Hand-over note: autonomous ride-on floor scrubber

I visited a contract cleaner who looks after warehouses and shopping centres. At night they want the machine to scrub alone; by day a driver must be able to sit on it and steer. We would list it in our catalogue for other cleaning firms too, at 400 machines a year. It is a premium product: uptime counts for more than first cost.

What they need:
- Scrubbing on 24 V, to suit their chargers, for 2.5 hours on a charge, over a path at least 600 mm wide. The floor must be dry behind it, in bends too.
- At least 90 litres of clean water, and room for a whole fill of dirty water.
- It turns round in a 2,100 mm aisle, goes straight through a 1,200 mm doorway, rides in a goods lift 2,000 mm deep, and passes under conveyors at 1,600 mm when nobody is aboard.
- No more than 350 kg with its battery, tanks empty.
- A driver of 100 kg, sitting or standing: allow 1,000 N in either place. People will also step on whatever guards it has, so allow 1,000 N there.
- At least 5.5 km/h between jobs, and up a 5 % ramp fully laden.
- It stops when it touches someone, and can be stopped by hand from front and rear. They will ask for IEC 63327.
- Brushes and floor wiper come off without tools, because night staff carry none.

It works indoors among water, detergent, grit and pallet corners.

We build cleaning machines in small batches. This volume won't pay for hardened moulds, and our large moulds open in two halves only.

# The design

**Turning inside the aisle**

The 2,100 mm aisle is the hardest number, so I start there. Laden, I reckon with 305 kg of machine, 100 kg of driver and 105 kg of water: 510 kg, or 5,000 N.

With a steered front wheel limited to 45 degrees and a 790 mm wheelbase, the turning centre lies 790 mm beside the rear axle's middle, and a U-turn takes over 2.6 m. Two driven rear wheels would turn on the spot, but need a second drive and leave the driver's handwheel with nothing to turn. I choose three wheels, with one driven wheel in the nose that steers 90 degrees each way. The machine then pivots about the middle of its rear axle. The nose sweeps 1,230 mm to one side and the swung squeegee 655 mm to the other: 1,885 mm.

The wheel is a bought unit, 250 x 110 mm, with motor, brake and encoder. On the ramp it needs (0.05 + 0.02 rolling) x 5,000 = 350 N, or 44 N m at 125 mm radius, against 50 N m rated and 150 peak. It hangs from a one-sided fork of 10 mm S355 under a kingpin in two tapered roller bearings. Turning it at a standstill takes about 2,500 N x 0.7 x 27 mm = 47 N m.

Steering by wire alone would leave the driver helpless when the electronics fail. So handwheel and motor turn one shaft, and a No. 40 chain with 10 and 41 teeth joins it to the kingpin. The 20 N m motor gives 72 N m at the pivot after losses. By hand, 47 / 4.1 = 11.5 N m means about 80 N on the rim at a standstill, plus the drag of the motor, which must therefore be back-drivable. Two eccentrics tension the chain.

**Scrubbing between the wheels**

One 700 mm disc won't fit: between the drive's sweep and the rear tyres there are about 470 mm. Two discs of 350 mm side by side do fit, and scrub 698 mm. Each has a 450 W right-angle gear motor, rated at 21 N m at 180 rpm. If 35 kg rests on the bristles, each disc needs roughly 170 N x 0.4 x 0.14 m = 10 N m.

The deck is a sand-cast aluminium shell with milled motor pads. Two pairs of parallel links keep it level. A self-locking actuator lifts it 60 mm, and hangs in slots with 22 mm of float, so the deck rides on the floor by its own weight as the bristles wear. Rubber side blades slide in their brackets for the same reason.

The squeegee trails on an arm that swings 30 degrees each way. Its rear blade is 965 mm wide, 130 mm beyond the scrubbed path on each side. Casters set how far the blades lie over, and a spring brings the lifted squeegee back towards the middle. Knobs clamp it in open slots, so it pulls out backwards when it catches something. The brushes snap onto their hubs and pull off by hand.

**Water, and walls that get sucked in**

Tanks one behind the other would be easier to reach. But 90 litres in a tank 690 mm wide and 500 deep add 260 mm of length, which takes the turn to 2,145 mm. I stack them: clean water below, forming nose and footwell, and dirty water above, forming the seat. The 1,600 mm conveyors leave room for that.

At 400 a year, rotomoulded polyethylene 6 mm thick suits both. Two-half moulds set the shape: openings through the tanks get 2 degrees of draft, and the headlamp cups, which wouldn't draw, are welded in. The lower tank grows and shrinks by about 4 mm, so one pair of bolts anchors it and the rest float.

The fan pulls against the upper tank. A relief valve limits that to 0.07 bar, which is still 7,000 Pa x 0.65 m x 0.355 m = 1.6 kN on the wall behind the backrest. Hence ribs in the floor and flutes front and back.

**Frame, driver and guards**

The frame is 5 mm plate under 40 mm box rails, laser-cut, sawn and welded; the smaller steel parts are cut, bent or turned, and need no moulds. Five posts rise through the lower tank to a 6 mm aluminium floor plate. Ahead of them the plate also bears on the tank, and the seat rests on the upper tank.

The front guard is a steel band on two slanted box arms. If one arm took the whole 1,000 N from the middle, its root would see 1,000 x 440 / 4,100 mm³ = 107 MPa, taken as plain bending. Each rear guard hangs on a post from a 10 mm flange.

**Running alone**

Lidar and front cameras need a steady aim, so a steel bridge on the column carries them, not the plastic head. Only the two side cameras sit on the head. Safety edges run round the guards, and there is a stop button at the handwheel and another on the lid. A safety controller opens the main contactor and, separately, the enable line of all three drives. After a reset the machine can creep away from an edge that is still pressed, but not into it.

The battery, 24 V and 150 Ah, lies on the frame behind the footwell, and its plug is reached under the seat. The traction cable hangs in a loop between a clamp on the frame and one that turns with the wheel. The suction hose hangs in a bow that pays out as the squeegee swings. The lid's leads run through a groove in the tank's rim.

**Putting it together, and getting back in**

Frame and rear wheels come first, then pivot and drive, rear guards, lift arm and electrical panel. The lower tank drops on and the battery goes in. Column, steering and floor plate follow, then front guard, deck, squeegee, upper tank, seat, sensor head and lid. For service, a door in the column opens on the steering motor, the floor plate lifts out over the pivot, and the empty upper tank tips back 65 degrees once its tie plates are unbolted and the driver's straps unhooked.

**Against the brief**

The model that follows has none of the changes named below; the safety edges, speed cap, larger battery, rear flanges, lid damper, hose clip and the electrics' protection class hold up its release.

- Supply: 24 V, but whether their chargers suit a lithium battery isn't shown. Their charging curve and plug must be asked of the buyer, and charger or battery changed if they don't match.
- Path: met, 698 mm. The discs leave 2 to 3 mm between them, which only spreading bristles close; to be tested.
- Run time: 3,600 Wh / 1,400 W estimated draw = 2.6 h with a new battery. An aged one will fall short; to be tested. At 80 % capacity it would need 2.5 x 1,400 / 0.8 = 4,375 Wh: the battery must grow to 200 Ah, or 4,800 Wh, about 12 kg more, if the bay takes it and the draw proves no higher than estimated.
- Clean water: about 105 litres estimated, and the dirty tank's switch trips at 110; to be tested by filling.
- Aisle: met, 1,885 mm.
- Doorway: met with the squeegee centred, 1,073 mm over its rollers. The lifted squeegee may hang some 6 degrees off centre, which leaves 28 mm on that side; at 12 degrees its roller strikes the door frame. The angle is to be measured, and the spring stiffened if need be.
- Lift: met, 1,660 mm, and 1,751 with the squeegee at its stop.
- Conveyors: met, 1,450 mm.
- Mass: 305 kg estimated, about 317 with the larger battery; to be weighed.
- Speed: met, 830 degrees/s gives 6.5 km/h. Halfway along the wheelbase a three-wheeler is only 155 mm wide each side of its middle, so it must slow down in bends; tilt to be tested. The traction controller must cap the speed by steering angle, driver aboard or not, to limits set from that test, and to the lowest of them when no steering angle reaches it.
- Ramp: torque met; grip on a wet ramp to be tested.
- Driver: seat and front of the footwell to be tested, since polyethylene creeps.
- Guards: front met, about 107 MPa in the arms, where even S235 bears 235. The rear flange reaches 213 MPa in S235, and comes close to yielding when a foot on the guard's front end twists it as well; to be tested. The flange must be S355, which even then leaves 355 / 235 = 1.5.
- Dry floor in bends: to be tested. At the stops the suction hose has about 10 mm to spare.
- Stopping on touch: missed along the sides, at the squeegee's ends and in the middle of the tail, which have no safety edge; on the guards, to be tested. All three places must get one. Still open are its thickness at the squeegee, where the doorway leaves 28 mm, a lead that parts when the squeegee pulls out, its way past the suction hose in the tail, and which way the machine may creep off a pressed side. From 6.5 km/h the braked front wheel needs about 1.8² / (2 x 0.7 x 2,500 / 510) = 0.47 m, and the guards' edges are 14 mm thick: a lower speed near people, or deeper edges, must be worked out.
- Stopping by hand: provided for, to be tested.
- IEC 63327: open while edges and speed cap are missing; then to be assessed.
- Tool-free brushes: met. Squeegee: missed, since its knobs undo by hand but the worm-drive clip on its suction hose needs a screwdriver. A clip with a wing screw must replace it.
- Water, detergent, grit, pallet corners: not shown. Only the safety controller has a protection class; the other electrics need one, and the whole machine a trial.
- Uptime: wear lives and service intervals are still to be set.
- Cost: not costed.

Two more points stay open. The upper tank's flat sides may pull in by about 10 mm under suction; whether they bear that every night must be calculated, and they get flutes too if not. And the lid falls shut when it is open by less than about 46 degrees of its 76. A hinge damper must slow that fall; its torque, and room for it at the hinge, are to be worked out.

design.py (build123d, millimetres) builds the pieces and their assembly, and ends with product, the parts list, where each made piece names the folder of its shop programs. Its other words: bodies: what moves as one, the first standing still; joins: how the copies of a body hold; joints: a tree, each at 0 in the pose drawn; stops: copies that meet at the end of a range; loops: pins that close a linkage; couples: gears, screws, belts and cables; rolls: how it runs on the floor; springs: their two ends; cables: drawn only; order: each copy with the way it comes from, and how far; show: about six seconds of the product at work; along: threaded on before the wire is fixed; carries: the load of its use; yearly: how many are made in a year; spec: the ratings, loads, sizes and flows of such a product; drives: what moves each axis. Part 1 of 7:

FILE: design.py
"""Autonomous ride-on floor scrubber, 24 V, twin disc. The nose points to -y, the driver's left is +x, y = 0 at the drive wheel."""

from functools import cache
from math import acos, asin, atan2, cos, degrees, hypot, pi, radians, sin, sqrt, tan

from build123d import *


ADD, CUT, KEEP = Mode.ADD, Mode.SUBTRACT, Mode.INTERSECT
UP, DOWN, LEFT, RIGHT, REAR, FRONT = (0, 0, 1), (0, 0, -1), (1, 0, 0), (-1, 0, 0), (0, 1, 0), (0, -1, 0)
SIDES = (1, -1)
CLEAR = {3: 3.4, 4: 4.5, 5: 5.5, 6: 6.6, 8: 9, 10: 11, 12: 13.5}
PITCH = {3: 0.5, 4: 0.7, 5: 0.8, 6: 1, 8: 1.25, 10: 1.5, 12: 1.75}
RIVET_HOLE, RIVET_LENGTH, RIVET_HEAD = {5: 7}, {5: 18}, 1  # closed, countersunk rivet nuts in the dry mouldings
INSERT_HOLE, INSERT_LENGTH, INSERT_HEAD = {6: 14, 8: 16}, {6: 22, 8: 23}, 2  # blind inserts in the tanks' walls; they are spin-welded, not moulded in
CLINCH_HOLE = {3: 4.2, 4: 5.4, 5: 6.4}  # self-clinching nuts in thin sheet
CAP, BUTTON, PAN, HEXAGON, SUNK = "ISO4762", "ISO7380", "ISO7045", "ISO4017", "ISO10642"
TIGHT = 0.08  # what a polymer bush is larger than its reamed seat
HEAVY, THICK, PLATE, SHEET, THIN = 10, 8, 5, 3, 2  # steel stock

# ---- Tanks
TANK_WALL, SHELL_WALL = 6, 5
EDGE_R = 10
BODY_HALF, BODY_REAR, REAR_R = 348, 1168, 110
BAND, BAND_FRONT, BAND_R = 12, 335, 120  # the raised panel that runs round both tanks
BAND_Y, BAND_EDGES = 700, ((452, 3.3), (830, 5.6))  # height there and slope of its lower and its upper edge
NOSE_Y, NOSE_R, NOSE_BOW = -340, 195, 1200
NOSE_Z, SKIRT_Z, FLOOR_Z, SEAM_Z, RIM_Z = 206, 256, 455, 650, 1167
SEAT_WALL_Y, SEAT_WALL_BOW = 280, 1000
RECESS_HALF, RECESS_Y = 290, -268  # the frame nests here
CORE_DRAFT = 2  # the openings through the tanks widen upward from the frame's top, where these sizes hold
BAY_HALF, BAY_Y, WELL_Y = 190, (335, 1020), (391, 602)  # battery bay, and the well under the seat
SHAFT_WELL, TUNNEL_D = (100, (-236, 152)), 48  # round the steering, and round each floor post
FLOOR_PLATE, MAT = 6, 4  # the plate lies under the mat
HOSE_BAY_HALF, HOSE_BAY_Y = 165, 1130  # a recess down the back of both tanks keeps hoses and fittings inside the safety edges
HOSE_BOW = 150  # the suction hose hangs in it with a bow to the left, which pays out as the squeegee swings
POCKET_X, POCKET_Y, POCKET_Z = (-95, 105), 1058, 580  # in the solution tank, for the drain in the recovery tank's floor
FILLER_X, FILLER_Y, NOTCH_HALF, NOTCH_Z = -305, 700, 55, 780  # the filler stands in a notch of the recovery tank's right side
RIB_HEIGHT, RIB_SPANS = 42, {0: (650, 1045), 135: (650, 1060), -135: (650, 1060), 265: (650, 1100), -265: (800, 1100)}  # they carry its floor against the vacuum
FLUTE_X, FLUTE_HALF, FLUTE_Y, FLUTE_Z = 98, 22, 694, 860  # they stiffen the wall behind the backrest
REAR_FLUTE_X, REAR_FLUTE_Y, REAR_FLUTE_Z = 70, 1109, 705  # and these the floor of the hose bay
GROOVE_X, GROOVE_END, GROOVE_DEPTH = (-55, -11), 762, 20  # the lid's cables lie under the swing of the hood's edge
LUG_Y = ((448, 535), (852, 953))
LAMP_X, LAMP_Y, LAMP_Z, LAMP_TURN = 243, -315, 354, 21
CUP_R, CUP_DEPTH, CUP_WALL = 55, 40, 3
SEAT_HALF, SEAT_Z = 250, 812
BACK_Y, BACK_LEAN = 640, 9.5  # the wall behind the backrest, at the seat's height
TOWER_Z, TOWER_HALF, TOWER_REAR = 925, 325, 1126
NICHE_X, NICHE_Y, NICHE_Z = 212, 715, 1005
STRAP_X, STRAP_Z, STRAP_WIDTH, REEL_Y, REEL_R = 280, 1085, 50, 669, 42
SEAT_HINGE_Y, SEAT_HINGE_Z, SEAT_PLATE_Z, SEAT_PLATE = 298, 817, 822, 4
SEAT_STAY_X, SEAT_STAY_Y, SEAT_STAY_Z, SEAT_STAY_LONGEST = -150, 408, 700, 392  # under the seat, on the well's rear wall, and drawn out

# ---- Lid
LID_Z, LID_HALF, LID_Y, LID_BOW, LID_CROWN = 1187, 325, (692, 1140), 2200, 950
LID_TOP, LID_FALL, LID_BEVEL = (720, 1322), 0.047, (28, 22)  # the crown, its slope to the rear, and the bevel beside the hood
HOOD_HALF, HOOD_REAR, HOOD_Z, HOOD_KNEE, HOOD_SLOPE, HOOD_BEVEL = 99, 1092, 1372, 930, 11, 14
HINGE_X, HINGE_Y, HINGE_Z, LUG_WIDTH = 177, 716, 1203, 20
FAN_Y, BEACON_Y, HEIGHT = 860, 850, 1450
GASKET, GASKET_FITTED = 3, 2.4  # under the fan
SPOUT, EXHAUST_D = (-48, 44), 44  # the fan's outlet, and its hose into the hollow lid, which muffles it
DUCT_Z, DUCT_SIZE, DUCT_WALL, DUCT_PLAY, COWL_R = 141, (100, 28), 1.8, 0.2, 50  # leads outside air to the cowl of the motor's cooling fan
FLOAT_NECK, CAGE_R, CAGE_LENGTH = 110, 39, 108  # the ball shuts the fan off below the inlet
STRUT_X, STRUT_Y, STRUT_RISE, STRUT_LONGEST = 303, (800, 1010), 10, 305  # the lid's gas spring; its own end stop holds the open lid
RELIEF_Y, RELIEF_HOLE = 1000, 32  # the valve that limits the vacuum when the hose clogs

# ---- Column and head; the column's own frame leans back with it
LEAN = 4.5
COLUMN_HALF, COLUMN_FRONT, COLUMN_SEAM, COLUMN_BACK, COLUMN_TOP = 150, -335, -226, -63, 650
COVER, COVER_R, COVER_TOP, TONGUE_Z = 1.5, 42, 500, 408
SHELL_HALF, SHELL_EDGE, SHELL_R = COLUMN_HALF - COVER, -248, 10
WING_X, WING_Z, HEAD_Z, SPINE_HALF = 328, 1188, 1194, 72
POD_HALF, POD_WALL, BOND = 108, 3, 0.1  # the cameras sit on a line of glue
POD_PROFILE = ((712, 0), (710, 25), (556, 60), (442, 52), (388, 0))  # up the column, and ahead of it
PANEL_Y, PANEL_SLOPE = -215, 15
TOP_PLATE, LIDAR_Y = 6, -246
BRIDGE, BRIDGE_HALF, BRIDGE_FOOT, BRIDGE_GAP = 4, 64, 505, 1  # the steel that carries lidar and pod inside the head
DOOR_HALF, DOOR_Z, DOOR_LAP = 134, (22, 340), 20  # in the column's back

# ---- Frame
FRAME_Z, FRAME_HALF, FRAME_Y = 305, 250, (-250, 1120)
FRAME_TOP = FRAME_Z + PLATE
RAIL, RAIL_WALL, RAIL_X, RAIL_KNEE, RAIL_TURN = 40, 2.5, 215, 95, 18
CEILING_Z = FRAME_TOP + RAIL
HANGER_X, MOUNT_X = 104, 232
FLOAT_HOLE, ANCHOR_HOLE, TANK_SLEEVE, TANK_WASHER = 20, 14, 12, (30, 2)  # the solution tank grows 4 mm each way from one pair of its bolts

# ---- Wheels
WHEELBASE, WHEEL_R, RIM_R, TYRE_WIDTH, WHEEL_X = 790, 136, 111, 84, 352
AXLE_D, HUB_SEATS, HUB_ENDS = 30, (-52, -37), (-70, -12)  # from the tyre's outer face; 6205 bearings
DRIVE_R, DRIVE_WIDTH = 125, 110
FORK, FORK_X, FORK_Z = 10, 62, 256

# ---- Steering
FLANGE_Z = FORK_Z + FORK
SPROCKET_Z, SPROCKET = FLANGE_Z + 12, 6
CHAIN_PITCH, ROLLER_D, BIG_TEETH, SMALL_TEETH = 12.7, 8, 41, 10  # No. 40 chain
CAM_D, CAM_THROW, CAM_TURN, CAM_Z, CAM_SEAT = 44, 10, 226, 273, 284  # the eccentrics that take up the chain's slack
SHROUD_HALF, SHROUD_Y, SHROUD_Z, SHROUD_R = 105, (-190, 105), (269, 296), 23
KING_D, CUP_D, TAPER_WIDTH, KING_Z = 50.8, 82.55, 21.6, (304, 372)  # LM104949 cones in LM104911 cups
KING_SHOULDER, CONE_CORNER = 63.5, 3.5  # the cone's backing diameter, on which the seal runs, and the radius in its bore
TUBE_D, TUBE_Z, CAP_Z = 100, 296, 398
MAGNET, SENSOR_GAP, HOLDER_SPIGOT = (6, 3), 1.5, 6  # the magnet stands clear of the steel, close under the angle sensor
STEER, STOP_R, STOP_D, STOP_LENGTH = 90, 62, 18, 15
SHAFT_D, SHAFT_Y, SHAFT_FOOT, SHELF_Z = 20, -140, 258, 790
CLAMP_SIZE, CLAMP_AXIS, CLAMP_HOLES = (30, 42, 36), 16.5, [(0, -13), (0, 13)]  # DIN 3015 group 2, at both ends of the traction cable's loop
LOOP_PORT, LOOP_TURN, LOOP_DIP, LOOP_RUN = (-156, 58), 20, 50, 54  # that cable runs outward and down from its port to the frame's clamp, so that the loop hangs free
MOTOR_END, CABLE_ARM_R, CABLE_ARM_Z = -84, 156, 184
CARDAN_Z, WHEEL_TILT, YOKE_SEAT, YOKE_PIN = 897, 18, 27, 43
TOP_SHELF, HUB_SEAT, HUB_TOP = 200, 336, 372  # along the handwheel's shaft, from the joint
RIM_AT, HANDWHEEL_R, SHELF = 410, 141, 4

# ---- Scrub deck
BRUSH_X, BRUSH_Y, BRUSH_R, BRUSH_TOP = 175, 350, 174, 55
DECK_R, DECK_SKIRT, DECK_Z, DECK_WALL, PAD_Z = 189, 50, 99, 7, 125
LINK_DECK, LINK_FRAME, LINK_STEP, LINK_X = (250, 126), (600, 186), 64, HANGER_X - 3 - THICK
CROSS_BAR_D, CROSS_BAR_AT = 20, (-160, -6)  # makes a stiff frame of each pair of links
PIN_D, BUSH_D, LUG_X, EYE = 10, 12, 11, 35
DECK_RAM_Y, SQUEEGEE_RAM_Y, RAM_Z, DECK_LIFT = 390, 940, 479, (-20, 60)
FLOAT = 22  # each actuator hangs in a slot, so that deck and squeegee ride on the floor under their own weight
BLADE_AT, BLADE_TURN, BLADE_LENGTH, BLADE_TOP, BLADE = (356, 124), 8, 357, 122, 5
BAND_Z, BAND_T, HOLDER_AT = (55, 96), 1.5, 276
BLADE_FLOAT, GUIDE_D, GUIDE_PLAY = (0, 24), 12, 0.5  # each side blade hangs in slots, and rides up in them as the bristles give and wear
BLADE_ROLLER_D, BLADE_ROLLER_AT = 40, (40, 300)  # two rollers carry its holder once the lip has lain over

# ---- Squeegee; its own frame stands on the swing pivot
LIFT_Y, LIFT_Z, ARM_Z, SQUEEGEE_LIFT = 665, 186, 160, (-8, 30)
ARM_HALF, ARM_END, ARM_BUSH = HANGER_X - 4, 986, (22, 28, 3.5)  # seat, rim and flange of the rubber bushes, in which the squeegee rolls with the floor
SWING_BOSS, BOSS_SPIGOT = (44, 25), (32, 3)  # holds the swing pin square on the lift arm's doubler; its spigot stands out under the arm
END_PLAY = 0.6  # of the swing sleeve, between turned faces only
SPRING_R, SPRING_Z, SPRING_D, SPRING_WIRE, SPRING_POST = (400, 175), 120, 20, 2.5, (8, 52)  # centres the lifted squeegee
SWING_Y, SWUNG, SWING, PEG_R, PEG_D = 700, -8, 30, 140, 22
ARC_Y, ARC_R, ARC_WIDTH, ARC_HALF, CHANNEL_HALF = -640, 1100, 44, 24.9, 24.7
CHANNEL_Z, CHANNEL_WALL, CHANNEL_ROOF = (32, 72), 7, 10
FRONT_BLADE, REAR_BLADE, CASTER_R, ROLLER_R = 3, 4, 25, 46
DEFLECTION, PORT_D, PORT_BORE, PORT_LENGTH = 3, 38, 30, 36  # the blades lie over by so much before the casters land

# ---- Guards
GUARD_HALF, GUARD_Y, GUARD_BOW, GUARD_R, GUARD_END, GUARD_Z = 423, -426, 760, 215, -75, (46, 116)
TAIL_HALF, TAIL_Y, TAIL_R, TAIL_ENDS, TAIL_Z = 425, 1195, 150, (955, 150), (172, 216)
FRONT_ARM, REAR_ARM, GUSSET_Z = ((190, -45), (345, -195)), (285, 1050), 80  # the front arms slant from under the rails out to the guard's corners
LEAD_HOLE, LEAD_AT = 8, 20  # each safety edge's lead leaves through its guard, so far from the end


# ======================================================================== Features that many pieces use
def block(x, y, z, r=0, along=None, mode=ADD):
    """A box between limits; r rounds the edges along one axis, or all of them."""
    (x0, x1), (y0, y1), (z0, z1) = sorted(x), sorted(y), sorted(z)
    solid = Solid.make_box(x1 - x0, y1 - y0, z1 - z0, Plane((x0, y0, z0)))
    add(solid.fillet(r, solid.edges().filter_by(along) if along else solid.edges()) if r else solid, mode=mode)


def rod(d, start, end, mode=ADD):
    way = Vector(end) - Vector(start)
    add(Solid.make_cylinder(d / 2, way.length, Plane(start, z_dir=way)), mode=mode)


def polygon(points):
    """A face through (u, v) or (u, v, corner radius)."""
    corners, edges = [], []
    for a, (u, v, *r), b in zip([points[-1], *points], points, [*points[1:], points[0]]):
        p = Vector(u, v)
        back, on = (Vector(*a[:2]) - p).normalized(), (Vector(*b[:2]) - p).normalized()
        half, r = radians(back.get_angle(on)) / 2, r[0] if r else 0
        corners.append([p + back * r / tan(half), p + (back + on).normalized() * r * (1 / sin(half) - 1), p + on * r / tan(half)] if r else [p])
    for corner, following in zip(corners, [*corners[1:], corners[0]]):
        edges += [Edge.make_three_point_arc(*corner)] if len(corner) == 3 else []
        edges += [Edge.make_line(corner[-1], following[0])] if (corner[-1] - following[0]).length > 1e-6 else []
    face = Face(Wire(edges))
    return face if face.normal_at().Z > 0 else -face


def mirrored(half):
    """A whole outline from its +u half."""
    return [*half, *[(-p[0], *p[1:]) for p in reversed(half) if p[0]]]


def oblong(u, v, r=0):
    return polygon([(u[0], v[0], r), (u[1], v[0], r), (u[1], v[1], r), (u[0], v[1], r)])


def disc(d):
    return Face(Wire.make_circle(d / 2))


def bent(line, t, r):
    """The section of a sheet t thick, bent along a middle line with an inner radius r."""
    points, sides = [Vector(p) for p in line], ([], [])
    for k, p in enumerate(points):
        before, after = ((points[min(i + 1, len(points) - 1)] - points[i]).normalized() for i in (max(k - 1, 0), min(k, len(points) - 2)))
        mitre = Vector(-before.Y - after.Y, before.X + after.X) / (1 + before.dot(after))
        turn = before.cross(after).Z
        for side, s in zip(sides, SIDES):
            side.append((*tuple(p + mitre * s * t / 2)[:2], (r if turn * s > 0 else r + t) if abs(turn) > 1e-9 else 0))
    return polygon([*sides[0], *reversed(sides[1])])


def prism(face, plane, start, end, mode=ADD):
    """Extrudes a face drawn in the plane from one offset to another."""
    add([Solid.extrude(plane.offset(start) * f, plane.z_dir * (end - start)) for f in face.faces()], mode=mode)


def turned(points, at=Location(), mode=ADD):
    """Revolves a half section of (radius, height) about the z of a place."""
    add(Solid.revolve(Plane.XZ * polygon(points), 360, Axis.Z).moved(at), mode=mode)


def facing(at, way, x=None):
    """A place whose z points the given way."""
    return Plane(at, x_dir=x, z_dir=way).location


def spread(frame, points, z=0):
    return [frame * Pos(u, v, z) for u, v in points]


def spots(places):
    return [tuple(p.position)[:2] for p in places]


def under(frame, places):
    return [frame * p for p in places]


def corners(u, v):
    return [(a * u, b * v) for a in SIDES for b in SIDES]


def circle(r, count, start=0):
    return [(r * cos(radians(start + k * 360 / count)), r * sin(radians(start + k * 360 / count))) for k in range(count)]


def shifted(places, z):
    return [p * Pos(0, 0, z) for p in places]


def behind(places, z):
    """The places on the far side of a stack z thick, facing the other way."""
    return [p * Pos(0, 0, -z) * Rot(180, 0, 0) for p in places]


def local(frame, places):
    return [frame.inverse() * p for p in places]


def bore(d, places, depth, above=0):
    """Holes that go down the -z of each place."""
    add([Solid.make_cylinder(d / 2, depth + above, Plane((0, 0, -depth))).moved(p) for p in places], mode=CUT)


def openings(holes, windows=()):
    """Cuts what is drilled (diameter, places, depth, countersink if any) and routed (place, outline, depth, height above) in a moulding."""
    for d, places, depth, *sink in holes:
        bore(d, places, depth, 2)
        for wide in sink:
            add([Solid.make_cone(d / 2 - 1, wide / 2 + 1, (wide - d) / 2 + 2, Plane((0, 0, (d - wide) / 2 - 1))).moved(p) for p in places], mode=CUT)
    for place, outline, depth, above in windows:
        prism(outline, Plane(place), -depth, above, CUT)


def plan(half, front, rear, r_front, r_rear, bow=0, inset=0):
    """A body's outline from above; bow is the radius of its curved front."""
    half, front, rear = half - inset, front + inset, rear - inset
    corner = front + (bow - inset - sqrt((bow - inset) ** 2 - half**2) if bow else 0)
    with BuildSketch() as outline:
        with BuildLine():
            ThreePointArc((-half, corner), (0, front), (half, corner)) if bow else Line((-half, front), (half, front))
            Polyline((half, corner), (half, rear), (-half, rear), (-half, corner))
        make_face()
        fillet(outline.vertices().group_by(Axis.Y)[-1], r_rear - inset)
        if r_front:
            fillet(outline.vertices().group_by(Axis.Y)[0], r_front - inset)
    return outline.face()


def lofted(sections):
    return Solid.make_loft([s.outer_wire() for s in sections], ruled=True)


def faceted(planes, inset=0):
    """The convex solid behind planes given as (point, outward way)."""
    solid = Solid.make_box(4000, 4000, 4000, Plane((-2000, -2000, -2000)))
    for at, way in planes:
        solid = solid.split(Plane(at, z_dir=way).offset(-inset), keep=Keep.BOTTOM)
    return solid.solid()


def both(planes):
    """Planes of the left side with their twins on the right."""
    return [((s * p[0], p[1], p[2]), (s * n[0], n[1], n[2])) for p, n in planes for s in SIDES]


def through(a, b, c):
    """The plane of three points, seen anticlockwise from outside."""
    return a, tuple((Vector(b) - Vector(a)).cross(Vector(c) - Vector(a)).normalized())


def grown(solid, by):
    return solid.offset_3d(None, by, kind=Kind.ARC) if by else solid


def pebble(planes, r, more=0):
    """A faceted solid with rounded edges, made larger by so much all round."""
    return grown(faceted(planes, r), r + more)


def creases(shape, where=lambda point: True, least=8, hollow=False):
    """The outside edges of a shape, or its inside corners, whose middles pass a test."""
    sides = {}
    for face in shape.faces():
        for edge in face.edges():
            sides.setdefault(edge, []).append(face)
    normals = {e: [f.normal_at(e @ 0.5) for f in faces] for e, faces in sides.items() if len(faces) == 2 and where(e @ 0.5)}
    return [e for e, (a, b) in normals.items() if a.get_angle(b) > least and (a.cross(b).dot(e % 0.5) < 0) == hollow]


# ======================================================================== Frames of the sub-assemblies
HERE = Location()
FLIP, HALF_TURN = Rot(180, 0, 0), Rot(0, 0, 180)
BOTH_WAYS = [HERE, HALF_TURN]
OVER = Rot(0, 180, 0)  # a flat piece turned over serves the other side
UNDER_FRAME, ON_FRAME = Pos(0, 0, FRAME_Z) * OVER, Pos(0, 0, FRAME_TOP)
COLUMN = Pos(0, 0, FLOOR_Z) * Rot(-LEAN, 0, 0)
COLUMN_FACE = COLUMN * facing((0, COLUMN_FRONT, 0), FRONT, LEFT)  # x to the left, y up the column, z ahead
COLUMN_REAR = COLUMN * facing((0, COLUMN_BACK, 0), REAR, RIGHT)
POD, HEAD_BACK = COLUMN_FACE * Pos(0, 0, SHELL_WALL), COLUMN_REAR * Pos(0, 0, SHELL_WALL)
WING_ROOT, WING_TIP = (POD_HALF, -332, 963), (WING_X, -245, 1011)
WING_FACE = through(WING_ROOT, WING_TIP, (POD_HALF, -294, WING_Z))
CHIN, HEEL, TOE = (POD_HALF, -314, 920), (WING_X, -10, 1055), (WING_X, -243, 988)  # corners of a wing's underside
UNDER_WINGS = [facing((s * TOE[0], *TOE[1:]), (s * n[0], *n[1:]), Vector(HEEL) - Vector(TOE)) for s in SIDES for n in [through(CHIN, HEEL, TOE)[1]]]  # x runs back along its tip
DESK = Pos(0, PANEL_Y, WING_Z) * Rot(-PANEL_SLOPE, 0, 0)
CARDAN = Pos(0, SHAFT_Y, CARDAN_Z)
UPPER_SHAFT = CARDAN * Rot(-WHEEL_TILT, 0, 0)
LAMPS = [Pos(s * LAMP_X, LAMP_Y, LAMP_Z) * Rot(0, 0, s * LAMP_TURN) * Rot(90, 0, 0) for s in SIDES]
BACKREST = Pos(0, BACK_Y, SEAT_Z) * Rot(90 - BACK_LEAN, 0, 0)
HOOD_DESK = Pos(0, HOOD_KNEE, HOOD_Z) * Rot(-HOOD_SLOPE, 0, 0)
SOLUTION_BACK, RECOVERY_BACK = (facing((0, BAND_Y + (BODY_REAR + BAND - BAND_Y) * cos(radians(slope)), 0), REAR, RIGHT) for _, slope in BAND_EDGES)
WHEELS = [facing((s * WHEEL_X, WHEELBASE, WHEEL_R), (s, 0, 0), REAR) for s in SIDES]
DRIVE = facing((0, 0, DRIVE_R), LEFT, REAR)
BRUSHES = [Pos(s * BRUSH_X, BRUSH_Y) for s in SIDES]
BLADES = [Pos(s * BLADE_AT[0], BLADE_AT[1]) * Rot(0, 0, -s * BLADE_TURN) * facing((0, 0, 0), LEFT, REAR) for s in SIDES]  # x along the blade, y up, z to the left
SQUEEGEE = Pos(0, SWING_Y) * Rot(0, 0, SWUNG)
PANEL = facing((0, 838, 0), REAR, RIGHT)  # the electrical panel's face


def outward(side, along, up, out):
    """A place on a side blade's outer face, z pointing away from the machine."""
    return BLADES[side < 0] * Pos(along, up, side * out) * (HERE if side > 0 else OVER)


def on_arc(angle, r, z):
    """A place on the squeegee's arc, in the squeegee's frame; y points to the rear."""
    return Pos(0, ARC_Y, z) * Rot(0, 0, -angle) * Pos(0, r)


def on_side(side, y, z, half=SHELL_HALF):
    return COLUMN * facing((side * half, y, z), (side, 0, 0), (0, side, 0))


def on_wing(side, x, z, rise):
    """A place on a wing's front face; x runs along the wing, rising outward."""
    (px, py, pz), (nx, ny, nz) = WING_FACE
    y = lambda u, h: py - (nx * (u - px) + nz * (h - pz)) / ny
    return facing((side * x, y(x, z), z), (side * nx, ny, nz), (1, side * (y(x + 1, z + rise) - y(x, z)), side * rise))


def on_pod(facet, along, x=0):
    """A place on one of the pod's facets, so far from its upper edge, in the pod's frame."""
    (u0, a0), (u1, a1) = POD_PROFILE[facet : facet + 2]
    return Pos(x, u0, a0) * Rot(degrees(atan2(a0 - a1, u0 - u1)), 0, 0) * Pos(0, -along)


def on_core(x, y, z, way, along):
    """A place on the drafted wall of the bay or the well; x and y as at the frame's top."""
    lean = tan(radians(CORE_DRAFT))
    return facing(Vector(x, y, z) - Vector(way) * (z - CEILING_Z) * lean, Vector(way) + Vector(0, 0, lean), along)


def in_hose_bay(x, z):
    """A place on the floor of the recess in the tanks' backs; y runs up."""
    return facing((x, HOSE_BAY_Y, z), REAR, RIGHT)


def opened(pivot, eyes, longest):
    """How far a flap turns about a crosswise hinge at (y, z) until the stay between its two eyes is drawn out."""
    a, b = (Vector(eye.position.Y, eye.position.Z) - Vector(pivot) for eye in eyes)
    return round(degrees(acos((a.length**2 + b.length**2 - longest**2) / (2 * a.length * b.length))) - a.get_angle(b), 2)


def guard_outline(inset=0):
    return plan(GUARD_HALF, GUARD_Y, 100, GUARD_R, 60, GUARD_BOW, inset)


GUARD_SWEEP = asin((GUARD_HALF - GUARD_R) / (GUARD_BOW - GUARD_R))
GUARD_KNEES = (GUARD_BOW * GUARD_SWEEP, GUARD_BOW * GUARD_SWEEP + GUARD_R * (pi / 2 - GUARD_SWEEP))  # round from the middle, where the curve changes
GUARD_RUN = GUARD_KNEES[1] + GUARD_END - GUARD_Y - GUARD_BOW + (GUARD_BOW - GUARD_R) * cos(GUARD_SWEEP)


def on_guard(along, z):
    """A place on the front guard, so far round from its middle; x along it, y up, z outward."""
    side, (front, corner) = 1 if along >= 0 else -1, GUARD_KNEES
    turn = lambda length, r: Pos(0, r) * Rot(0, 0, side * degrees(length / r)) * Pos(0, -r)
    run = abs(along)
    return Pos(0, GUARD_Y, z) * turn(min(run, front), GUARD_BOW) * turn(min(max(run - front, 0), corner - front), GUARD_R) * Pos(side * max(run - corner, 0)) * Rot(90, 0, 0)


# ======================================================================== Where fasteners and fittings sit: each place is on the face under the head, z outward
FRONT_RAILS = [Pos(s * RAIL_X, RAIL_KNEE, FRAME_TOP + RAIL / 2) * Rot(0, 0, -s * RAIL_TURN) * (HERE if s > 0 else OVER) for s in SIDES]
SIDE_RAILS = [Pos(s * RAIL_X, RAIL_KNEE, FRAME_TOP + RAIL / 2) * (HERE if s > 0 else OVER) for s in SIDES]
FRONT_RAIL_BOLT, SIDE_RAIL_BOLTS, CROSS_RAIL_Y, CROSS_RAIL_HOLES = 225, {130: ANCHOR_HOLE, 560: FLOAT_HOLE, 850: FLOAT_HOLE}, 125, (-140, -100, -60, 100, 140)
on_front_rail = lambda u: (RAIL_X - u * sin(radians(RAIL_TURN)), RAIL_KNEE - u * cos(radians(RAIL_TURN)))
TANK_SEATS = spread(UNDER_FRAME, [(s * x, y) for s in SIDES for x, y in [on_front_rail(FRONT_RAIL_BOLT), *[(RAIL_X, RAIL_KNEE + u) for u in SIDE_RAIL_BOLTS]]])
TANK_BOLTS, TANK_HOLES = shifted(TANK_SEATS, TANK_WASHER[1]), [FLOAT_HOLE, *SIDE_RAIL_BOLTS.values()] * 2
FLOOR_POSTS = spread(HERE, [(0, CROSS_RAIL_Y), *mirrored([on_front_rail(100), (RAIL_X, 160)])])
TREAD_Z = FLOOR_Z + FLOOR_PLATE
FLOOR_SCREWS = shifted(FLOOR_POSTS, TREAD_Z)
POSTS = spread(Pos(0, -155), corners(70, 60))
COLUMN_BOLTS = shifted(POSTS, FLOOR_Z + THICK)
CAMS = [post * Rot(0, 0, turn) for post, turn in zip(POSTS[::2], (CAM_TURN, 180 - CAM_TURN))]
CAM_SCREWS = [p * OVER for p in shifted(POSTS[::2], CAM_SEAT)]
SHROUD_HOLES = [(80, -165), (80, 80)]
SHROUD_SCREWS = [Pos(s * x, y, SHROUD_Z[0]) * OVER for s in SIDES for x, y in SHROUD_HOLES]
CAP_SCREWS = spread(HERE, circle(45.6, 2), CAP_Z)
STOP_ANGLE = STEER + 2 * degrees(asin(STOP_D / 2 / STOP_R))
FRAME_STOPS = [Rot(0, 0, s * STOP_ANGLE) * Pos(0, STOP_R, FRAME_Z - STOP_LENGTH) for s in SIDES]
PIVOT_STOP = Pos(0, STOP_R, SPROCKET_Z + SPROCKET)
SPROCKET_SCREWS = spread(HERE, circle(41, 4, 45), SPROCKET_Z + SPROCKET)
DRIVE_SCREWS = spread(DRIVE, circle(70, 6), FORK_X + FORK)
SENSOR_SCREWS = spread(HERE, [(-24, 0), (24, 0)], CAP_Z + 4)
CABLE_ARM_HOLES = [(-18, 0), (18, 0)]
CABLE_ARM_SCREWS = behind(spread(DRIVE, CABLE_ARM_HOLES, MOTOR_END), PLATE)
CLAMP_LUG = Pos(*LOOP_PORT, FRAME_Z) * Rot(0, 0, LOOP_TURN) * facing((0, CLAMP_AXIS + PLATE, 0), FRONT, RIGHT)  # x runs outward, y down
CABLE_CLAMPS = [CLAMP_LUG * Pos(0, 1 - PLATE, PLATE) * Rot(0, 0, LOOP_DIP) * Pos(LOOP_RUN, 0), facing((CLAMP_AXIS - CABLE_ARM_R, 0, CABLE_ARM_Z), RIGHT, DOWN)]  # x runs toward the loop
FRAME_CLAMP_SCREWS, ARM_CLAMP_SCREWS = (spread(clamp, CLAMP_HOLES, CLAMP_SIZE[2]) for clamp in CABLE_CLAMPS)
SHELVES = [Pos(0, SHAFT_Y, SHELF_Z), UPPER_SHAFT * Pos(0, 0, TOP_SHELF)]
FLANGE_BEARINGS = [Pos(0, SHAFT_Y, FRAME_TOP), *shifted(SHELVES, SHELF)]
FLANGE_HOLES = [(-45, 0), (45, 0)]  # UCFL204
FLANGE_BOLTS = [p for b in FLANGE_BEARINGS for p in spread(b, FLANGE_HOLES, 11)]
FLANGE_NUTS = [*behind(FLANGE_BOLTS[:2], 11 + PLATE), *behind(FLANGE_BOLTS[2:], 11 + SHELF)]
STEER_MOTOR = Pos(0, SHAFT_Y, FLOOR_Z + THICK)
STEER_MOTOR_HOLES, STEER_MOTOR_HEIGHT = [(-34, -28), (-34, 28), (26, -28), (26, 28)], 45
STEER_MOTOR_SCREWS = spread(STEER_MOTOR, STEER_MOTOR_HOLES, STEER_MOTOR_HEIGHT)
SHAFT_PIN_Z = (SHAFT_FOOT + 9, FLOOR_Z + THICK + STEER_MOTOR_HEIGHT + 12, CARDAN_Z - YOKE_PIN)
SHAFT_PINS = [*[facing((0, SHAFT_Y, z), FRONT) for z in SHAFT_PIN_Z], UPPER_SHAFT * facing((0, 0, YOKE_PIN), RIGHT)]
KEY = UPPER_SHAFT * Pos(0, 5, (HUB_SEAT + HUB_TOP) / 2)

ARM_HOLES, PAD_HOLES = [(-38, -18), (-38, 18)], [(u, s * 34) for u in (-30, 26) for s in SIDES]
ARM_REACH, ARM_DROP = Vector(FRONT_ARM[1]) - Vector(FRONT_ARM[0]), FRAME_Z - THICK - HEAVY - GUSSET_Z - THICK
ARM_SLANT, ARM_LENGTH = degrees(atan2(ARM_REACH.length, ARM_DROP)), hypot(ARM_REACH.length, ARM_DROP)
GUARD_PADS = [facing((s * FRONT_ARM[0][0], FRONT_ARM[0][1], FRAME_Z), DOWN, (s * ARM_REACH.X, ARM_REACH.Y, 0)) for s in SIDES]  # x runs toward the guard
FRONT_ARMS = [pad * Pos(0, 0, THICK + HEAVY) * Rot(0, ARM_SLANT, 0) for pad in GUARD_PADS]
REAR_ARMS = [Pos(s * REAR_ARM[0], REAR_ARM[1], FRAME_Z) * way for s, way in zip(SIDES, BOTH_WAYS)]
FRONT_GUARD_BOLTS = [p for pad in GUARD_PADS for p in spread(pad, PAD_HOLES, THICK + HEAVY)]
GUARD_BOLTS = [p * OVER for arm in REAR_ARMS for p in spread(arm, ARM_HOLES, -HEAVY)]
FRONT_LEAD, REAR_LEAD = on_guard(GUARD_RUN - LEAD_AT, GUARD_Z[1] - 10), facing((TAIL_HALF, TAIL_ENDS[0] + LEAD_AT, 0), LEFT)
SKIRT_SCREWS = [on_guard(u, GUARD_Z[0] + 11) for u in (-622, -545, -265, 0, 265, 545, 622)]

LINKS = [facing((x, LINK_FRAME[0], LINK_FRAME[1] + rise), LEFT, REAR) for x in (LINK_X, -LINK_X - THICK) for rise in (LINK_STEP, 0)]
across = lambda x, y, z: [facing((s * x, y, z), (s, 0, 0), REAR) for s in SIDES]
LINK_PINS_FRAME = [p for pair in zip(*[across(HANGER_X + PLATE, LINK_FRAME[0], LINK_FRAME[1] + rise) for rise in (LINK_STEP, 0)]) for p in pair]
LINK_PINS_DECK = [p for pair in zip(*[across(HANGER_X + PLATE, LINK_DECK[0], LINK_DECK[1] + rise) for rise in (LINK_STEP, 0)]) for p in pair]
LIFT_PINS = across(HANGER_X + PLATE, LIFT_Y, LIFT_Z)
LINK_PINS, LINK_GRIP, RAM_GRIP = LINK_PINS_FRAME + LINK_PINS_DECK + LIFT_PINS, HANGER_X + PLATE - LINK_X + 0.5, 2 * (LUG_X + PLATE) + 0.5
RAMS = [Pos(0, DECK_RAM_Y, RAM_Z), Pos(0, SQUEEGEE_RAM_Y, RAM_Z)]
RAM_EYES = [Pos(0, DECK_RAM_Y, DECK_Z + PLATE + EYE), Pos(0, SQUEEGEE_RAM_Y, ARM_Z + PLATE + EYE)]
RAM_PINS = [p * facing((-LUG_X - PLATE, 0, 0), RIGHT, REAR) for p in RAMS + RAM_EYES]
cheeks = lambda places: [p * facing((x, 0, 0), LEFT, REAR) for p in places for x in (LUG_X, -LUG_X - PLATE)]
YOKE_BOLTS = spread(HERE, mirrored([(70, 262), (36, 408)]), DECK_Z + PLATE)
GEARBOX_HOLES = circle(37, 4, 45)
GEARBOX_SCREWS = [p * OVER for b in BRUSHES for p in spread(b, GEARBOX_HOLES, PAD_Z - DECK_WALL)]
HUB_PIN_Z, DRIVE_PEGS = 77, circle(50, 3)
PUNCH_HOLES, PUNCH_D = [b * facing((0, DECK_R, HUB_PIN_Z), REAR) for b in BRUSHES], 11  # the hub pins are driven in and out through these
BLADE_BRACKETS = [outward(s, HOLDER_AT, 0, -BLADE - SHEET - GUIDE_PLAY) for s in SIDES]
BRACKET_FEET, BLADE_GUIDES = [(-24, -72), (24, -72)], [(-29, 223), (29, 223), (0, 141)]  # two screws and a flush stud
BRACKET_BOLTS = [b * facing((u, DECK_Z + PLATE, n), REAR) for b in BLADE_BRACKETS for u, n in BRACKET_FEET]
ROLLER_AXLES = [(u, DEFLECTION + BLADE_ROLLER_D / 2) for u in BLADE_ROLLER_AT]
HOLDER_BOLTS = [p for b in BLADE_BRACKETS for p in spread(b, BLADE_GUIDES[:2], GUIDE_PLAY + SHEET)]
HOLDER_STUD_AT, HOLDER_SCREW_AT = [(HOLDER_AT, BLADE_GUIDES[2][1]), *ROLLER_AXLES], [(HOLDER_AT + u, v) for u, v in BLADE_GUIDES[:2]]
HOLDER_STUDS = [outward(s, u, z, -BLADE) for s in SIDES for u, z in HOLDER_STUD_AT]
GUIDE_LENGTH, GUIDE_SLEEVES = PLATE + 2 * GUIDE_PLAY, behind([outward(s, u, z, -BLADE) for s in SIDES for u, z in HOLDER_SCREW_AT + HOLDER_STUD_AT], SHEET)
BLADE_ROLLERS = behind([outward(s, u, z, -BLADE) for s in SIDES for u, z in ROLLER_AXLES], SHEET + GUIDE_PLAY)
STUD_AT = [(BLADE_LENGTH / 2 + u, sum(BAND_Z) / 2) for u in (-152, 0, 152)]
BLADE_STUDS = [outward(s, u, z, BAND_T) for s in SIDES for u, z in STUD_AT]
LATCH_AT = (BLADE_LENGTH - 12, 144)
LATCHES = [outward(s, *LATCH_AT, -BLADE) for s in SIDES]
LATCH_SCREWS = shifted(LATCHES, BLADE + BAND_T + THIN)
INLET_R, DAM_R = 75, 92  # each jet falls into a well in the brush's back, whose dam leads it through the holes
DECK_INLETS = spread(HERE, [(s * BRUSH_X, BRUSH_Y - INLET_R) for s in SIDES], DECK_Z)
INLET_PITCH = 1.5

ARC_MID = ARC_R + ARC_WIDTH / 2
MOUNT_KNOBS = [on_arc(s * 8.7, ARC_MID, CHANNEL_Z[1] + THICK) for s in SIDES]
END_BRACKETS = [on_arc(s * 21.2, ARC_MID, CHANNEL_Z[1]) * Rot(0, 0, 90 - s * 92) for s in SIDES]  # x runs outward
END_SCREW, ROLLER_AT = 46, 92
END_KNOBS, END_SCREWS, ROLLERS = ([b * Pos(u, 0, THICK) for b in END_BRACKETS] for u in (0, END_SCREW, ROLLER_AT))
BAND_ANGLES, BAND_SCREW_Z = (-23, -11.5, 0, 11.5, 23), 48
FRONT_BAND_SCREWS = [on_arc(a, ARC_R - FRONT_BLADE - BAND_T, BAND_SCREW_Z) * Rot(90, 0, 0) for a in BAND_ANGLES]
REAR_BAND_SCREWS = [on_arc(a, ARC_R + ARC_WIDTH + REAR_BLADE + BAND_T, BAND_SCREW_Z) * Rot(-90, 0, 0) for a in BAND_ANGLES]
PORT = on_arc(0, ARC_MID, CHANNEL_Z[1])
FLAPS = [on_arc(s * CHANNEL_HALF, ARC_MID, CHANNEL_Z[1]) * way * Rot(0, 92, 0) for s, way in zip(SIDES, BOTH_WAYS)]  # on the channel's drafted ends; x runs down
FLAP_HOLE = (CHANNEL_Z[1] - BAND_SCREW_Z, 0)
FLAP_SCREWS = [p * Pos(*FLAP_HOLE, REAR_BLADE) for p in FLAPS]
CASTER_HEIGHT, CASTER_STEM, TRAIL = 66, 25, 18
CASTERS = spread(HERE, [(s * 115, 378) for s in SIDES], DEFLECTION + CASTER_HEIGHT)  # each stem screws up or down in the arm to level the blades, and is locked by its nut
SPRING_POSTS = [SQUEEGEE * Pos(0, SPRING_R[0], CHANNEL_Z[1] + THICK), Pos(0, SWING_Y + SPRING_R[1], ARM_Z) * FLIP]
SPRING_AXLES = [Vector(*spots([post])[0], SPRING_Z) for post in SPRING_POSTS]
SPRING_WAY = (SPRING_AXLES[1] - SPRING_AXLES[0]).normalized()
SPRING_ENDS = [axle + SPRING_WAY * s * SPRING_POST[0] / 2 for axle, s in zip(SPRING_AXLES, SIDES)]
SPRING_LENGTH = (SPRING_ENDS[1] - SPRING_ENDS[0]).length

BATTERY, BATTERY_HOLES = Pos(0, 645, FRAME_TOP), corners(174, 140)
BATTERY_BOLTS = spread(BATTERY, BATTERY_HOLES, 8)
BATTERY_TOP, PLUG_SIZE = 262, (54, 26)
BATTERY_PLUG, CHARGING_SOCKET = BATTERY * facing((-30, -110, BATTERY_TOP + PLUG_SIZE[1] / 2), REAR, RIGHT), BATTERY * Pos(50, -145, BATTERY_TOP)  # both are reached under the seat
PANEL_SCREWS = spread(UNDER_FRAME, [(-150, 858), (-50, 858), (50, 858), (150, 858)])
CONTROLLERS, CONTROLLER_HOLES = spread(PANEL, [(88, 410), (-88, 410)]), corners(68, 52)
CONTACTOR, FUSE, CONVERTER, EAR_HOLES = PANEL * Pos(-8, 565), PANEL * Pos(-75, 565), PANEL * Pos(-140, 565), [(0, -48), (0, 48)]
EDGE_RELAY, STEER_FUSE, KEY_RELAY = (p * Rot(0, 0, 90) for p in spread(PANEL, [(112, 490), (-4, 490), (-118, 490)]))
DEVICE_SCREWS = [*[p for c in CONTROLLERS for p in spread(c, CONTROLLER_HOLES, 6)], *[p for c in (CONTACTOR, FUSE, CONVERTER, EDGE_RELAY, STEER_FUSE, KEY_RELAY) for p in spread(c, EAR_HOLES, 6)]]
PANEL_HALF, PANEL_TOP = 175, 625
BOARD_SIZE, BOARD_T, BOARD_HOLES, STANDOFF = (120, 90), 1.6, corners(55, 40), 8
BOARD = PANEL * Pos(103, 565, STANDOFF)
COVER_SPACER, SOCKET_ROWS = 18, (-31, 24)
BOARD_COVER_TOP = BOARD_T + COVER_SPACER + THIN
SOCKETS = {name: (u, v) for v, row in zip(SOCKET_ROWS, ({"supply": -42, "controls": -21, "tail": 1, "edges": 27}, {"coil": -47, "lid": -26, "seat": -10, "nose": 2, "high level": 15, "bus": 31, "charger": 48})) for name, u in row.items()}
VALVE, STRAINER, HORN, HANG_HOLES = UNDER_FRAME * Pos(165, 905), UNDER_FRAME * Pos(-160, 950), UNDER_FRAME * Pos(150, 1045), [(-28, 0), (28, 0)]
ASKEW = Rot(0, 0, -45)  # the strainer's foot, so that its screws lie between the ports
HANG_SCREWS = [p for c in (VALVE, STRAINER * ASKEW, HORN) for p in spread(c, HANG_HOLES, 4)]
SUMP_D, SUMP_Z, PORT_DROP = 25, 238, 73  # the outlet lies at the foot of the nose's skirt; strainer and valve hang no higher
OUTLET, OUTLET_MOUTH = facing((RECESS_HALF, 5, SUMP_Z), RIGHT, UP), (0, 45, 19)
HANGER_DROP = 47
HOSE_HANGERS = [facing((RECESS_HALF, y, SUMP_Z + HANGER_DROP), RIGHT, FRONT) for y in (250, 520)]
FILLER, DRAIN = Pos(FILLER_X, FILLER_Y, SEAM_Z), facing((68, 1091, SEAM_Z), DOWN, REAR) * Rot(0, 0, 203)  # its mouth looks back and to the right
FILLER_HOLE, FILLER_D, FILLER_HEIGHT, SEAL_HOLE = 50, 60, 26, 22
INLET, INLET_STUB = in_hose_bay(0, 1088) * HALF_TURN, 28  # a bend on the stub turns the stream down the back wall
ELBOW_MOUTH, FLOOR_MOUTH, BEND_MOUTH = (0, 55, 30), (0, 70, 35), (0, 58, -INLET_STUB - 22)
HOSE_CLIPS = [in_hose_bay(-130, 960), UNDER_FRAME * Pos(100, 1096) * Rot(0, 0, -90)]  # for the stoppered drain hoses: the dirty one ends above the water, the clean one is stowed under the frame
CLIP_SCREWS, CUFFS, CUFF_SPIGOT = shifted(HOSE_CLIPS, 4), [p * facing((0, 10, ELBOW_MOUTH[2]), REAR) for p in HOSE_CLIPS], 25
TANK_RING = Pos(BODY_HALF - REAR_R, RECOVERY_BACK.position.Y - REAR_R - BAND, 785) * Rot(0, 0, 64) * facing((REAR_R + BAND, 0, 0), LEFT, REAR)
LEVEL_SWITCHES = [facing((0, RECESS_Y, 262), REAR), BACKREST * Pos(33, 118)]  # they trip when the one is empty and the other holds 110 litres
TIES = [on_core(s * BAY_HALF, 450, SEAM_Z, (-s, 0, 0), (0, -s, 0)) for s in SIDES]
TIE_HOLES, HINGE_CRANK = [(0, -32), (0, 32)], SOLUTION_BACK.position.Y - RECOVERY_BACK.position.Y
TANK_HINGES = spread(SOLUTION_BACK, [(s * 200, SEAM_Z) for s in SIDES])
TIE_BOLTS = [p * Pos(u, v, SHEET) for (u, v), crank in zip(TIE_HOLES, (0, HINGE_CRANK)) for p in TIES + shifted(TANK_HINGES, -crank)]  # the solution tank's first
STAY_EYES, EYE_AT = [on_core(BAY_HALF, 960, 600, RIGHT, REAR), facing((68, 960, SEAM_Z), DOWN, REAR)], 13
CUP_FLOOR = CUP_WALL - CUP_DEPTH
LAMP_SCREWS = [p * Pos(0, -56, CUP_FLOOR + 22) for p in LAMPS]
CONDUITS, CONDUIT_D, CONDUIT_LENGTH = [p * Pos(0, -24, CUP_FLOOR) for p in LAMPS], 16, 50
PEDALS, PEDAL_HOLES = spread(HERE, [(-230, -120), (-85, 55)], TREAD_Z), [(-20, 72), (20, 72)]  # the accelerator, and left of it, behind the column, the brake
PEDAL_STUDS = [p for pedal in PEDALS for p in spread(pedal, PEDAL_HOLES, -FLOOR_PLATE)]
PEDAL_PIVOT, PEDAL_RISE, PEDAL_TRAVEL = (0, 40, MAT + 24), 34, 15

SEAT_HINGE_HOLES = [(s * x, 30) for s in SIDES for x in (90, 120)]
SEAT_HINGE = Pos(0, SEAT_HINGE_Y, SEAT_HINGE_Z)
SEAT_HINGE_SCREWS = spread(SEAT_HINGE, SEAT_HINGE_HOLES, SEAT_Z + THIN - SEAT_HINGE_Z)
SEAT_LEAF_HOLES = [(-55, 30), (55, 30)]
SEAT_PLATE_SCREWS = spread(SEAT_HINGE, SEAT_LEAF_HOLES, SEAT_PLATE_Z + SEAT_PLATE - SEAT_HINGE_Z)
SEAT_FEET = spread(HERE, [(s * 228, y) for s in SIDES for y in (390, 570)], SEAT_PLATE_Z)
SEAT_SWITCH = Pos(0, 520, SEAT_PLATE_Z) * OVER
SEAT_SWITCH_SCREWS, PLUNGER_D, PLUNGER_RISE = spread(SEAT_SWITCH, HANG_HOLES, 4), 16, 8
BACKREST_HOLES, BACKREST_FLOOR = [(-149, 80), (149, 80), (-149, 305), (0, 305), (149, 305)], 26
BACKREST_SCREWS = spread(BACKREST, BACKREST_HOLES, BACKREST_FLOOR + 1.5)
REELS, REEL_HOLES = [facing((s * STRAP_X, NICHE_Y, STRAP_Z), FRONT, (s, 0, 0)) for s in SIDES], [(-49, -38), (-49, 38)]
REEL_SCREWS = [p for r in REELS for p in spread(r, REEL_HOLES, 4)]
CATCHES = [HEAD_BACK * Pos(-s * STRAP_X, (STRAP_Z - HEAD_BACK.position.Z) / cos(radians(LEAN))) for s in SIDES]
CATCH_HOLES = [(-19, 0), (19, 0)]
CATCH_SCREWS = [p for c in CATCHES for p in spread(c, CATCH_HOLES, 4)]

HINGE_LUGS, LUG_FOOT, LUG_HOLES = [Pos(s * HINGE_X, 0) for s in SIDES], 8, (314, 336)
LUG_SCREWS = [lug * BACKREST * Pos(0, v, LUG_FOOT) for lug in HINGE_LUGS for v in LUG_HOLES]
HINGE_PINS, HINGE_PIN_D, HINGE_PIN_LENGTH = [facing((s * HINGE_X, HINGE_Y, HINGE_Z), (-s, 0, 0), REAR) for s in SIDES], 8, 60
UNDER_LID = Pos(0, 0, LID_Z - SHEET) * OVER
LID_TAB, HOOD_TAB = (136, 716), (0, 707)
LID_SCREWS = spread(UNDER_LID, mirrored([LID_TAB, (235, 835), (235, 1030)]), 1)
HOOD_SCREWS = spread(UNDER_LID, mirrored([(85, 945), (85, 1050), (85, 820), HOOD_TAB]), 1)
FAN, FAN_HOLES = Pos(0, FAN_Y, LID_Z + GASKET_FITTED), circle(52, 3, 90)
FAN_SCREWS = [p * OVER for p in spread(FAN, FAN_HOLES, -GASKET_FITTED - SHEET - 4)]
BEACON, BEACON_HOLES = Pos(0, BEACON_Y, HOOD_Z), circle(58.5, 4, 0)
BEACON_SCREWS = spread(BEACON, BEACON_HOLES, 6)
BEACON_LEAD, DUCT, RELIEF = BEACON * Pos(24, -42), FAN * facing((-HOOD_HALF, 0, DUCT_Z), RIGHT, REAR), Pos(0, RELIEF_Y, LID_Z)

EXHAUST, MUFFLER_HOLES = FAN * facing((SPOUT[0], HOOD_REAR - FAN_Y, SPOUT[1]), REAR), [Pos(s * x, 1120, LID_Z) * OVER for s in SIDES for x in (30, 80, 130)]
FLOAT_CAGE = Pos(0, FAN_Y, LID_Z - SHEET)
STRUT_HOLES = [(0, -18), (0, 22)]
STRUT_FEET = [Pos(STRUT_X, STRUT_Y[0], RIM_Z), Pos(STRUT_X, STRUT_Y[1], LID_Z) * FLIP, on_core(SEAT_STAY_X, WELL_Y[1], SEAT_STAY_Z, FRONT, LEFT), Pos(SEAT_STAY_X, SEAT_STAY_Y, SEAT_PLATE_Z) * FLIP]
STRUT_EYES = [foot * facing((0, 0, STRUT_RISE), RIGHT, REAR) for foot in STRUT_FEET]
SEAT_STAY = [facing(a.position, RIGHT, b.position - a.position) for a, b in (STRUT_EYES[2:], STRUT_EYES[:1:-1])]  # at each eye, x toward the other
STRUT_SCREWS, LID_STRUT_SCREWS, SEAT_STAY_SCREWS = ([p for foot in feet for p in spread(foot, STRUT_HOLES, SHEET)] for feet in (STRUT_FEET[::2], STRUT_FEET[1:2], STRUT_FEET[3:]))
LID_KNOB = facing((279, 1016, 1267), (0.4, 0.05, 0.9))
REAR_STOP, START = HOOD_DESK * Pos(0, 42), HOOD_DESK * Pos(40, 88)

COVER_SCREWS = [on_side(s, COLUMN_SEAM - 12, z, COLUMN_HALF) for s in SIDES for z in (110, 393)]
SONARS, SONAR_HOLES = [COLUMN_FACE * Pos(0, 109), on_side(1, -176, 281), on_side(-1, -176, 281)], [(-25, 0), (25, 0)]
SONAR_SCREWS = [p for s in SONARS for p in spread(s, SONAR_HOLES, 3)]
HATCH, HATCH_HOLES = on_side(1, -161, 68), corners(33, 32)
HATCH_SCREWS = spread(HATCH, HATCH_HOLES, THIN)
PEDAL_LEAD = on_side(-1, -125, 20)
PLUGS = [on_side(s, -90, z) for s in SIDES for z in (148, 446)]
LOOM_SCREWS, LOOM_EYE = [on_side(s, -168, 510) for s in SIDES], (10, -THIN - 7)  # each holds a clip for a side camera's lead
NAME_PLATE_HOLES = [(-80, 346), (80, 346)]
NAME_PLATE_SCREWS = spread(POD, NAME_PLATE_HOLES)
BADGE = COLUMN_FACE * Pos(0, 208)
DOOR_HOLES = [(s * (DOOR_HALF - 9), v) for s in SIDES for v in (DOOR_Z[0] + 10, sum(DOOR_Z) / 2, DOOR_Z[1] - 10)]
DOOR_SCREWS = spread(COLUMN_REAR, DOOR_HOLES, THIN)
COMPUTER, COMPUTER_HOLES = COLUMN_REAR * Pos(0, 255) * OVER, corners(90, 45)
STEER_DRIVER, STEER_DRIVER_HOLES = COLUMN_REAR * Pos(75, 105) * OVER, [(0, -45), (0, 45)]
BACK_SCREWS = behind(spread(COMPUTER, COMPUTER_HOLES) + spread(STEER_DRIVER, STEER_DRIVER_HOLES), THIN)
HEAD_SEATS, SLEEVE_D, SLEEVE_FLANGE = spread(HEAD_BACK * Pos(0, 600), corners(110, 36)), 9, 1.5
HEAD_SCREWS = shifted(HEAD_SEATS, SLEEVE_FLANGE)
WINGS = [facing((WING_X, 0, 0), LEFT, REAR), facing((-WING_X - THIN, 0, 0), LEFT, REAR)]
WING_PLATE_HOLES, WING_SENSOR_AT, WING_SENSOR_HOLES = [(-184, 1153), (-218, 1026), (-36, 1090)], (-112, 1092), [(-48, 0), (48, 0)]
WING_SCREWS = [facing((s * (WING_X + THIN), y, z), (s, 0, 0)) for s in SIDES for y, z in WING_PLATE_HOLES]
WING_SENSORS = [facing((s * (WING_X + THIN), *WING_SENSOR_AT), (s, 0, 0), (0, s, 0)) for s in SIDES]
WING_SENSOR_SCREWS = [p for w in WING_SENSORS for p in spread(w, WING_SENSOR_HOLES, 3)]
WING_COVER_HOLES = [(205, -19), (14, -19), (-12, -80), (-40, -158), (205, -158)]
WING_COVER_SCREWS = [wing * Pos(u, s * v, THIN) for s, wing in zip(SIDES, UNDER_WINGS) for u, v in WING_COVER_HOLES]
MARKERS, MARKER_PEGS = [on_wing(s, 271, 1074, 0.2) for s in SIDES], [(-32, 0), (32, 0)]
CARRIER_HOLES = mirrored([(55, 545), (55, 670)])
CARRIER_SCREWS = spread(POD, CARRIER_HOLES, THIN)
POD_SCREWS = [on_pod(facet, along, s * 62) for facet, along in ((0, 14), (3, 52)) for s in SIDES]  # in the pod's frame, as are its sensors
POD_CAMERA, FISHEYE, DEPTH_CAMERAS = on_pod(1, 66), on_pod(2, 24), [on_pod(2, 86), on_pod(3, 32)]
CONTROL_PANEL, SCREEN, DESK_HOLES = DESK * Pos(222, 108), DESK * Pos(-222, 108), corners(76, 62)
CONTROL_SCREWS, SCREEN_SCREWS = spread(CONTROL_PANEL, DESK_HOLES, THIN), spread(SCREEN, DESK_HOLES, 6)
SWITCH_AT = {"stop": (22, -18), "key": (-36, -18), "direction": (-36, 28), "scrub": (54, 36)}
FRONT_STOP, KEY_SWITCH, DIRECTION, SCRUB = spread(CONTROL_PANEL, SWITCH_AT.values(), THIN)
TOP = Pos(0, 0, HEAD_Z + TOP_PLATE)
TOP_SCREWS = spread(TOP, mirrored([(52, -255), (52, -100)]))
BRIDGE_SLEEVES = shifted(CARRIER_SCREWS, -THIN) + shifted(TOP_SCREWS, -TOP_PLATE)
TOP_LEAD = TOP * Pos(0, -140)
LIDAR, LIDAR_HOLES = TOP * Pos(0, LIDAR_Y), [(-35, 0), (35, 0)]
LIDAR_SCREWS = spread(LIDAR, LIDAR_HOLES, 4)
FOOT_PORTS = [(-72, -152), (0, -212)]  # where the cables enter the column
GOOSENECK_HOLES, GOOSENECK_Z, WORK_LAMP_Y = [(-11, -172), (11, -172)], 44, -282
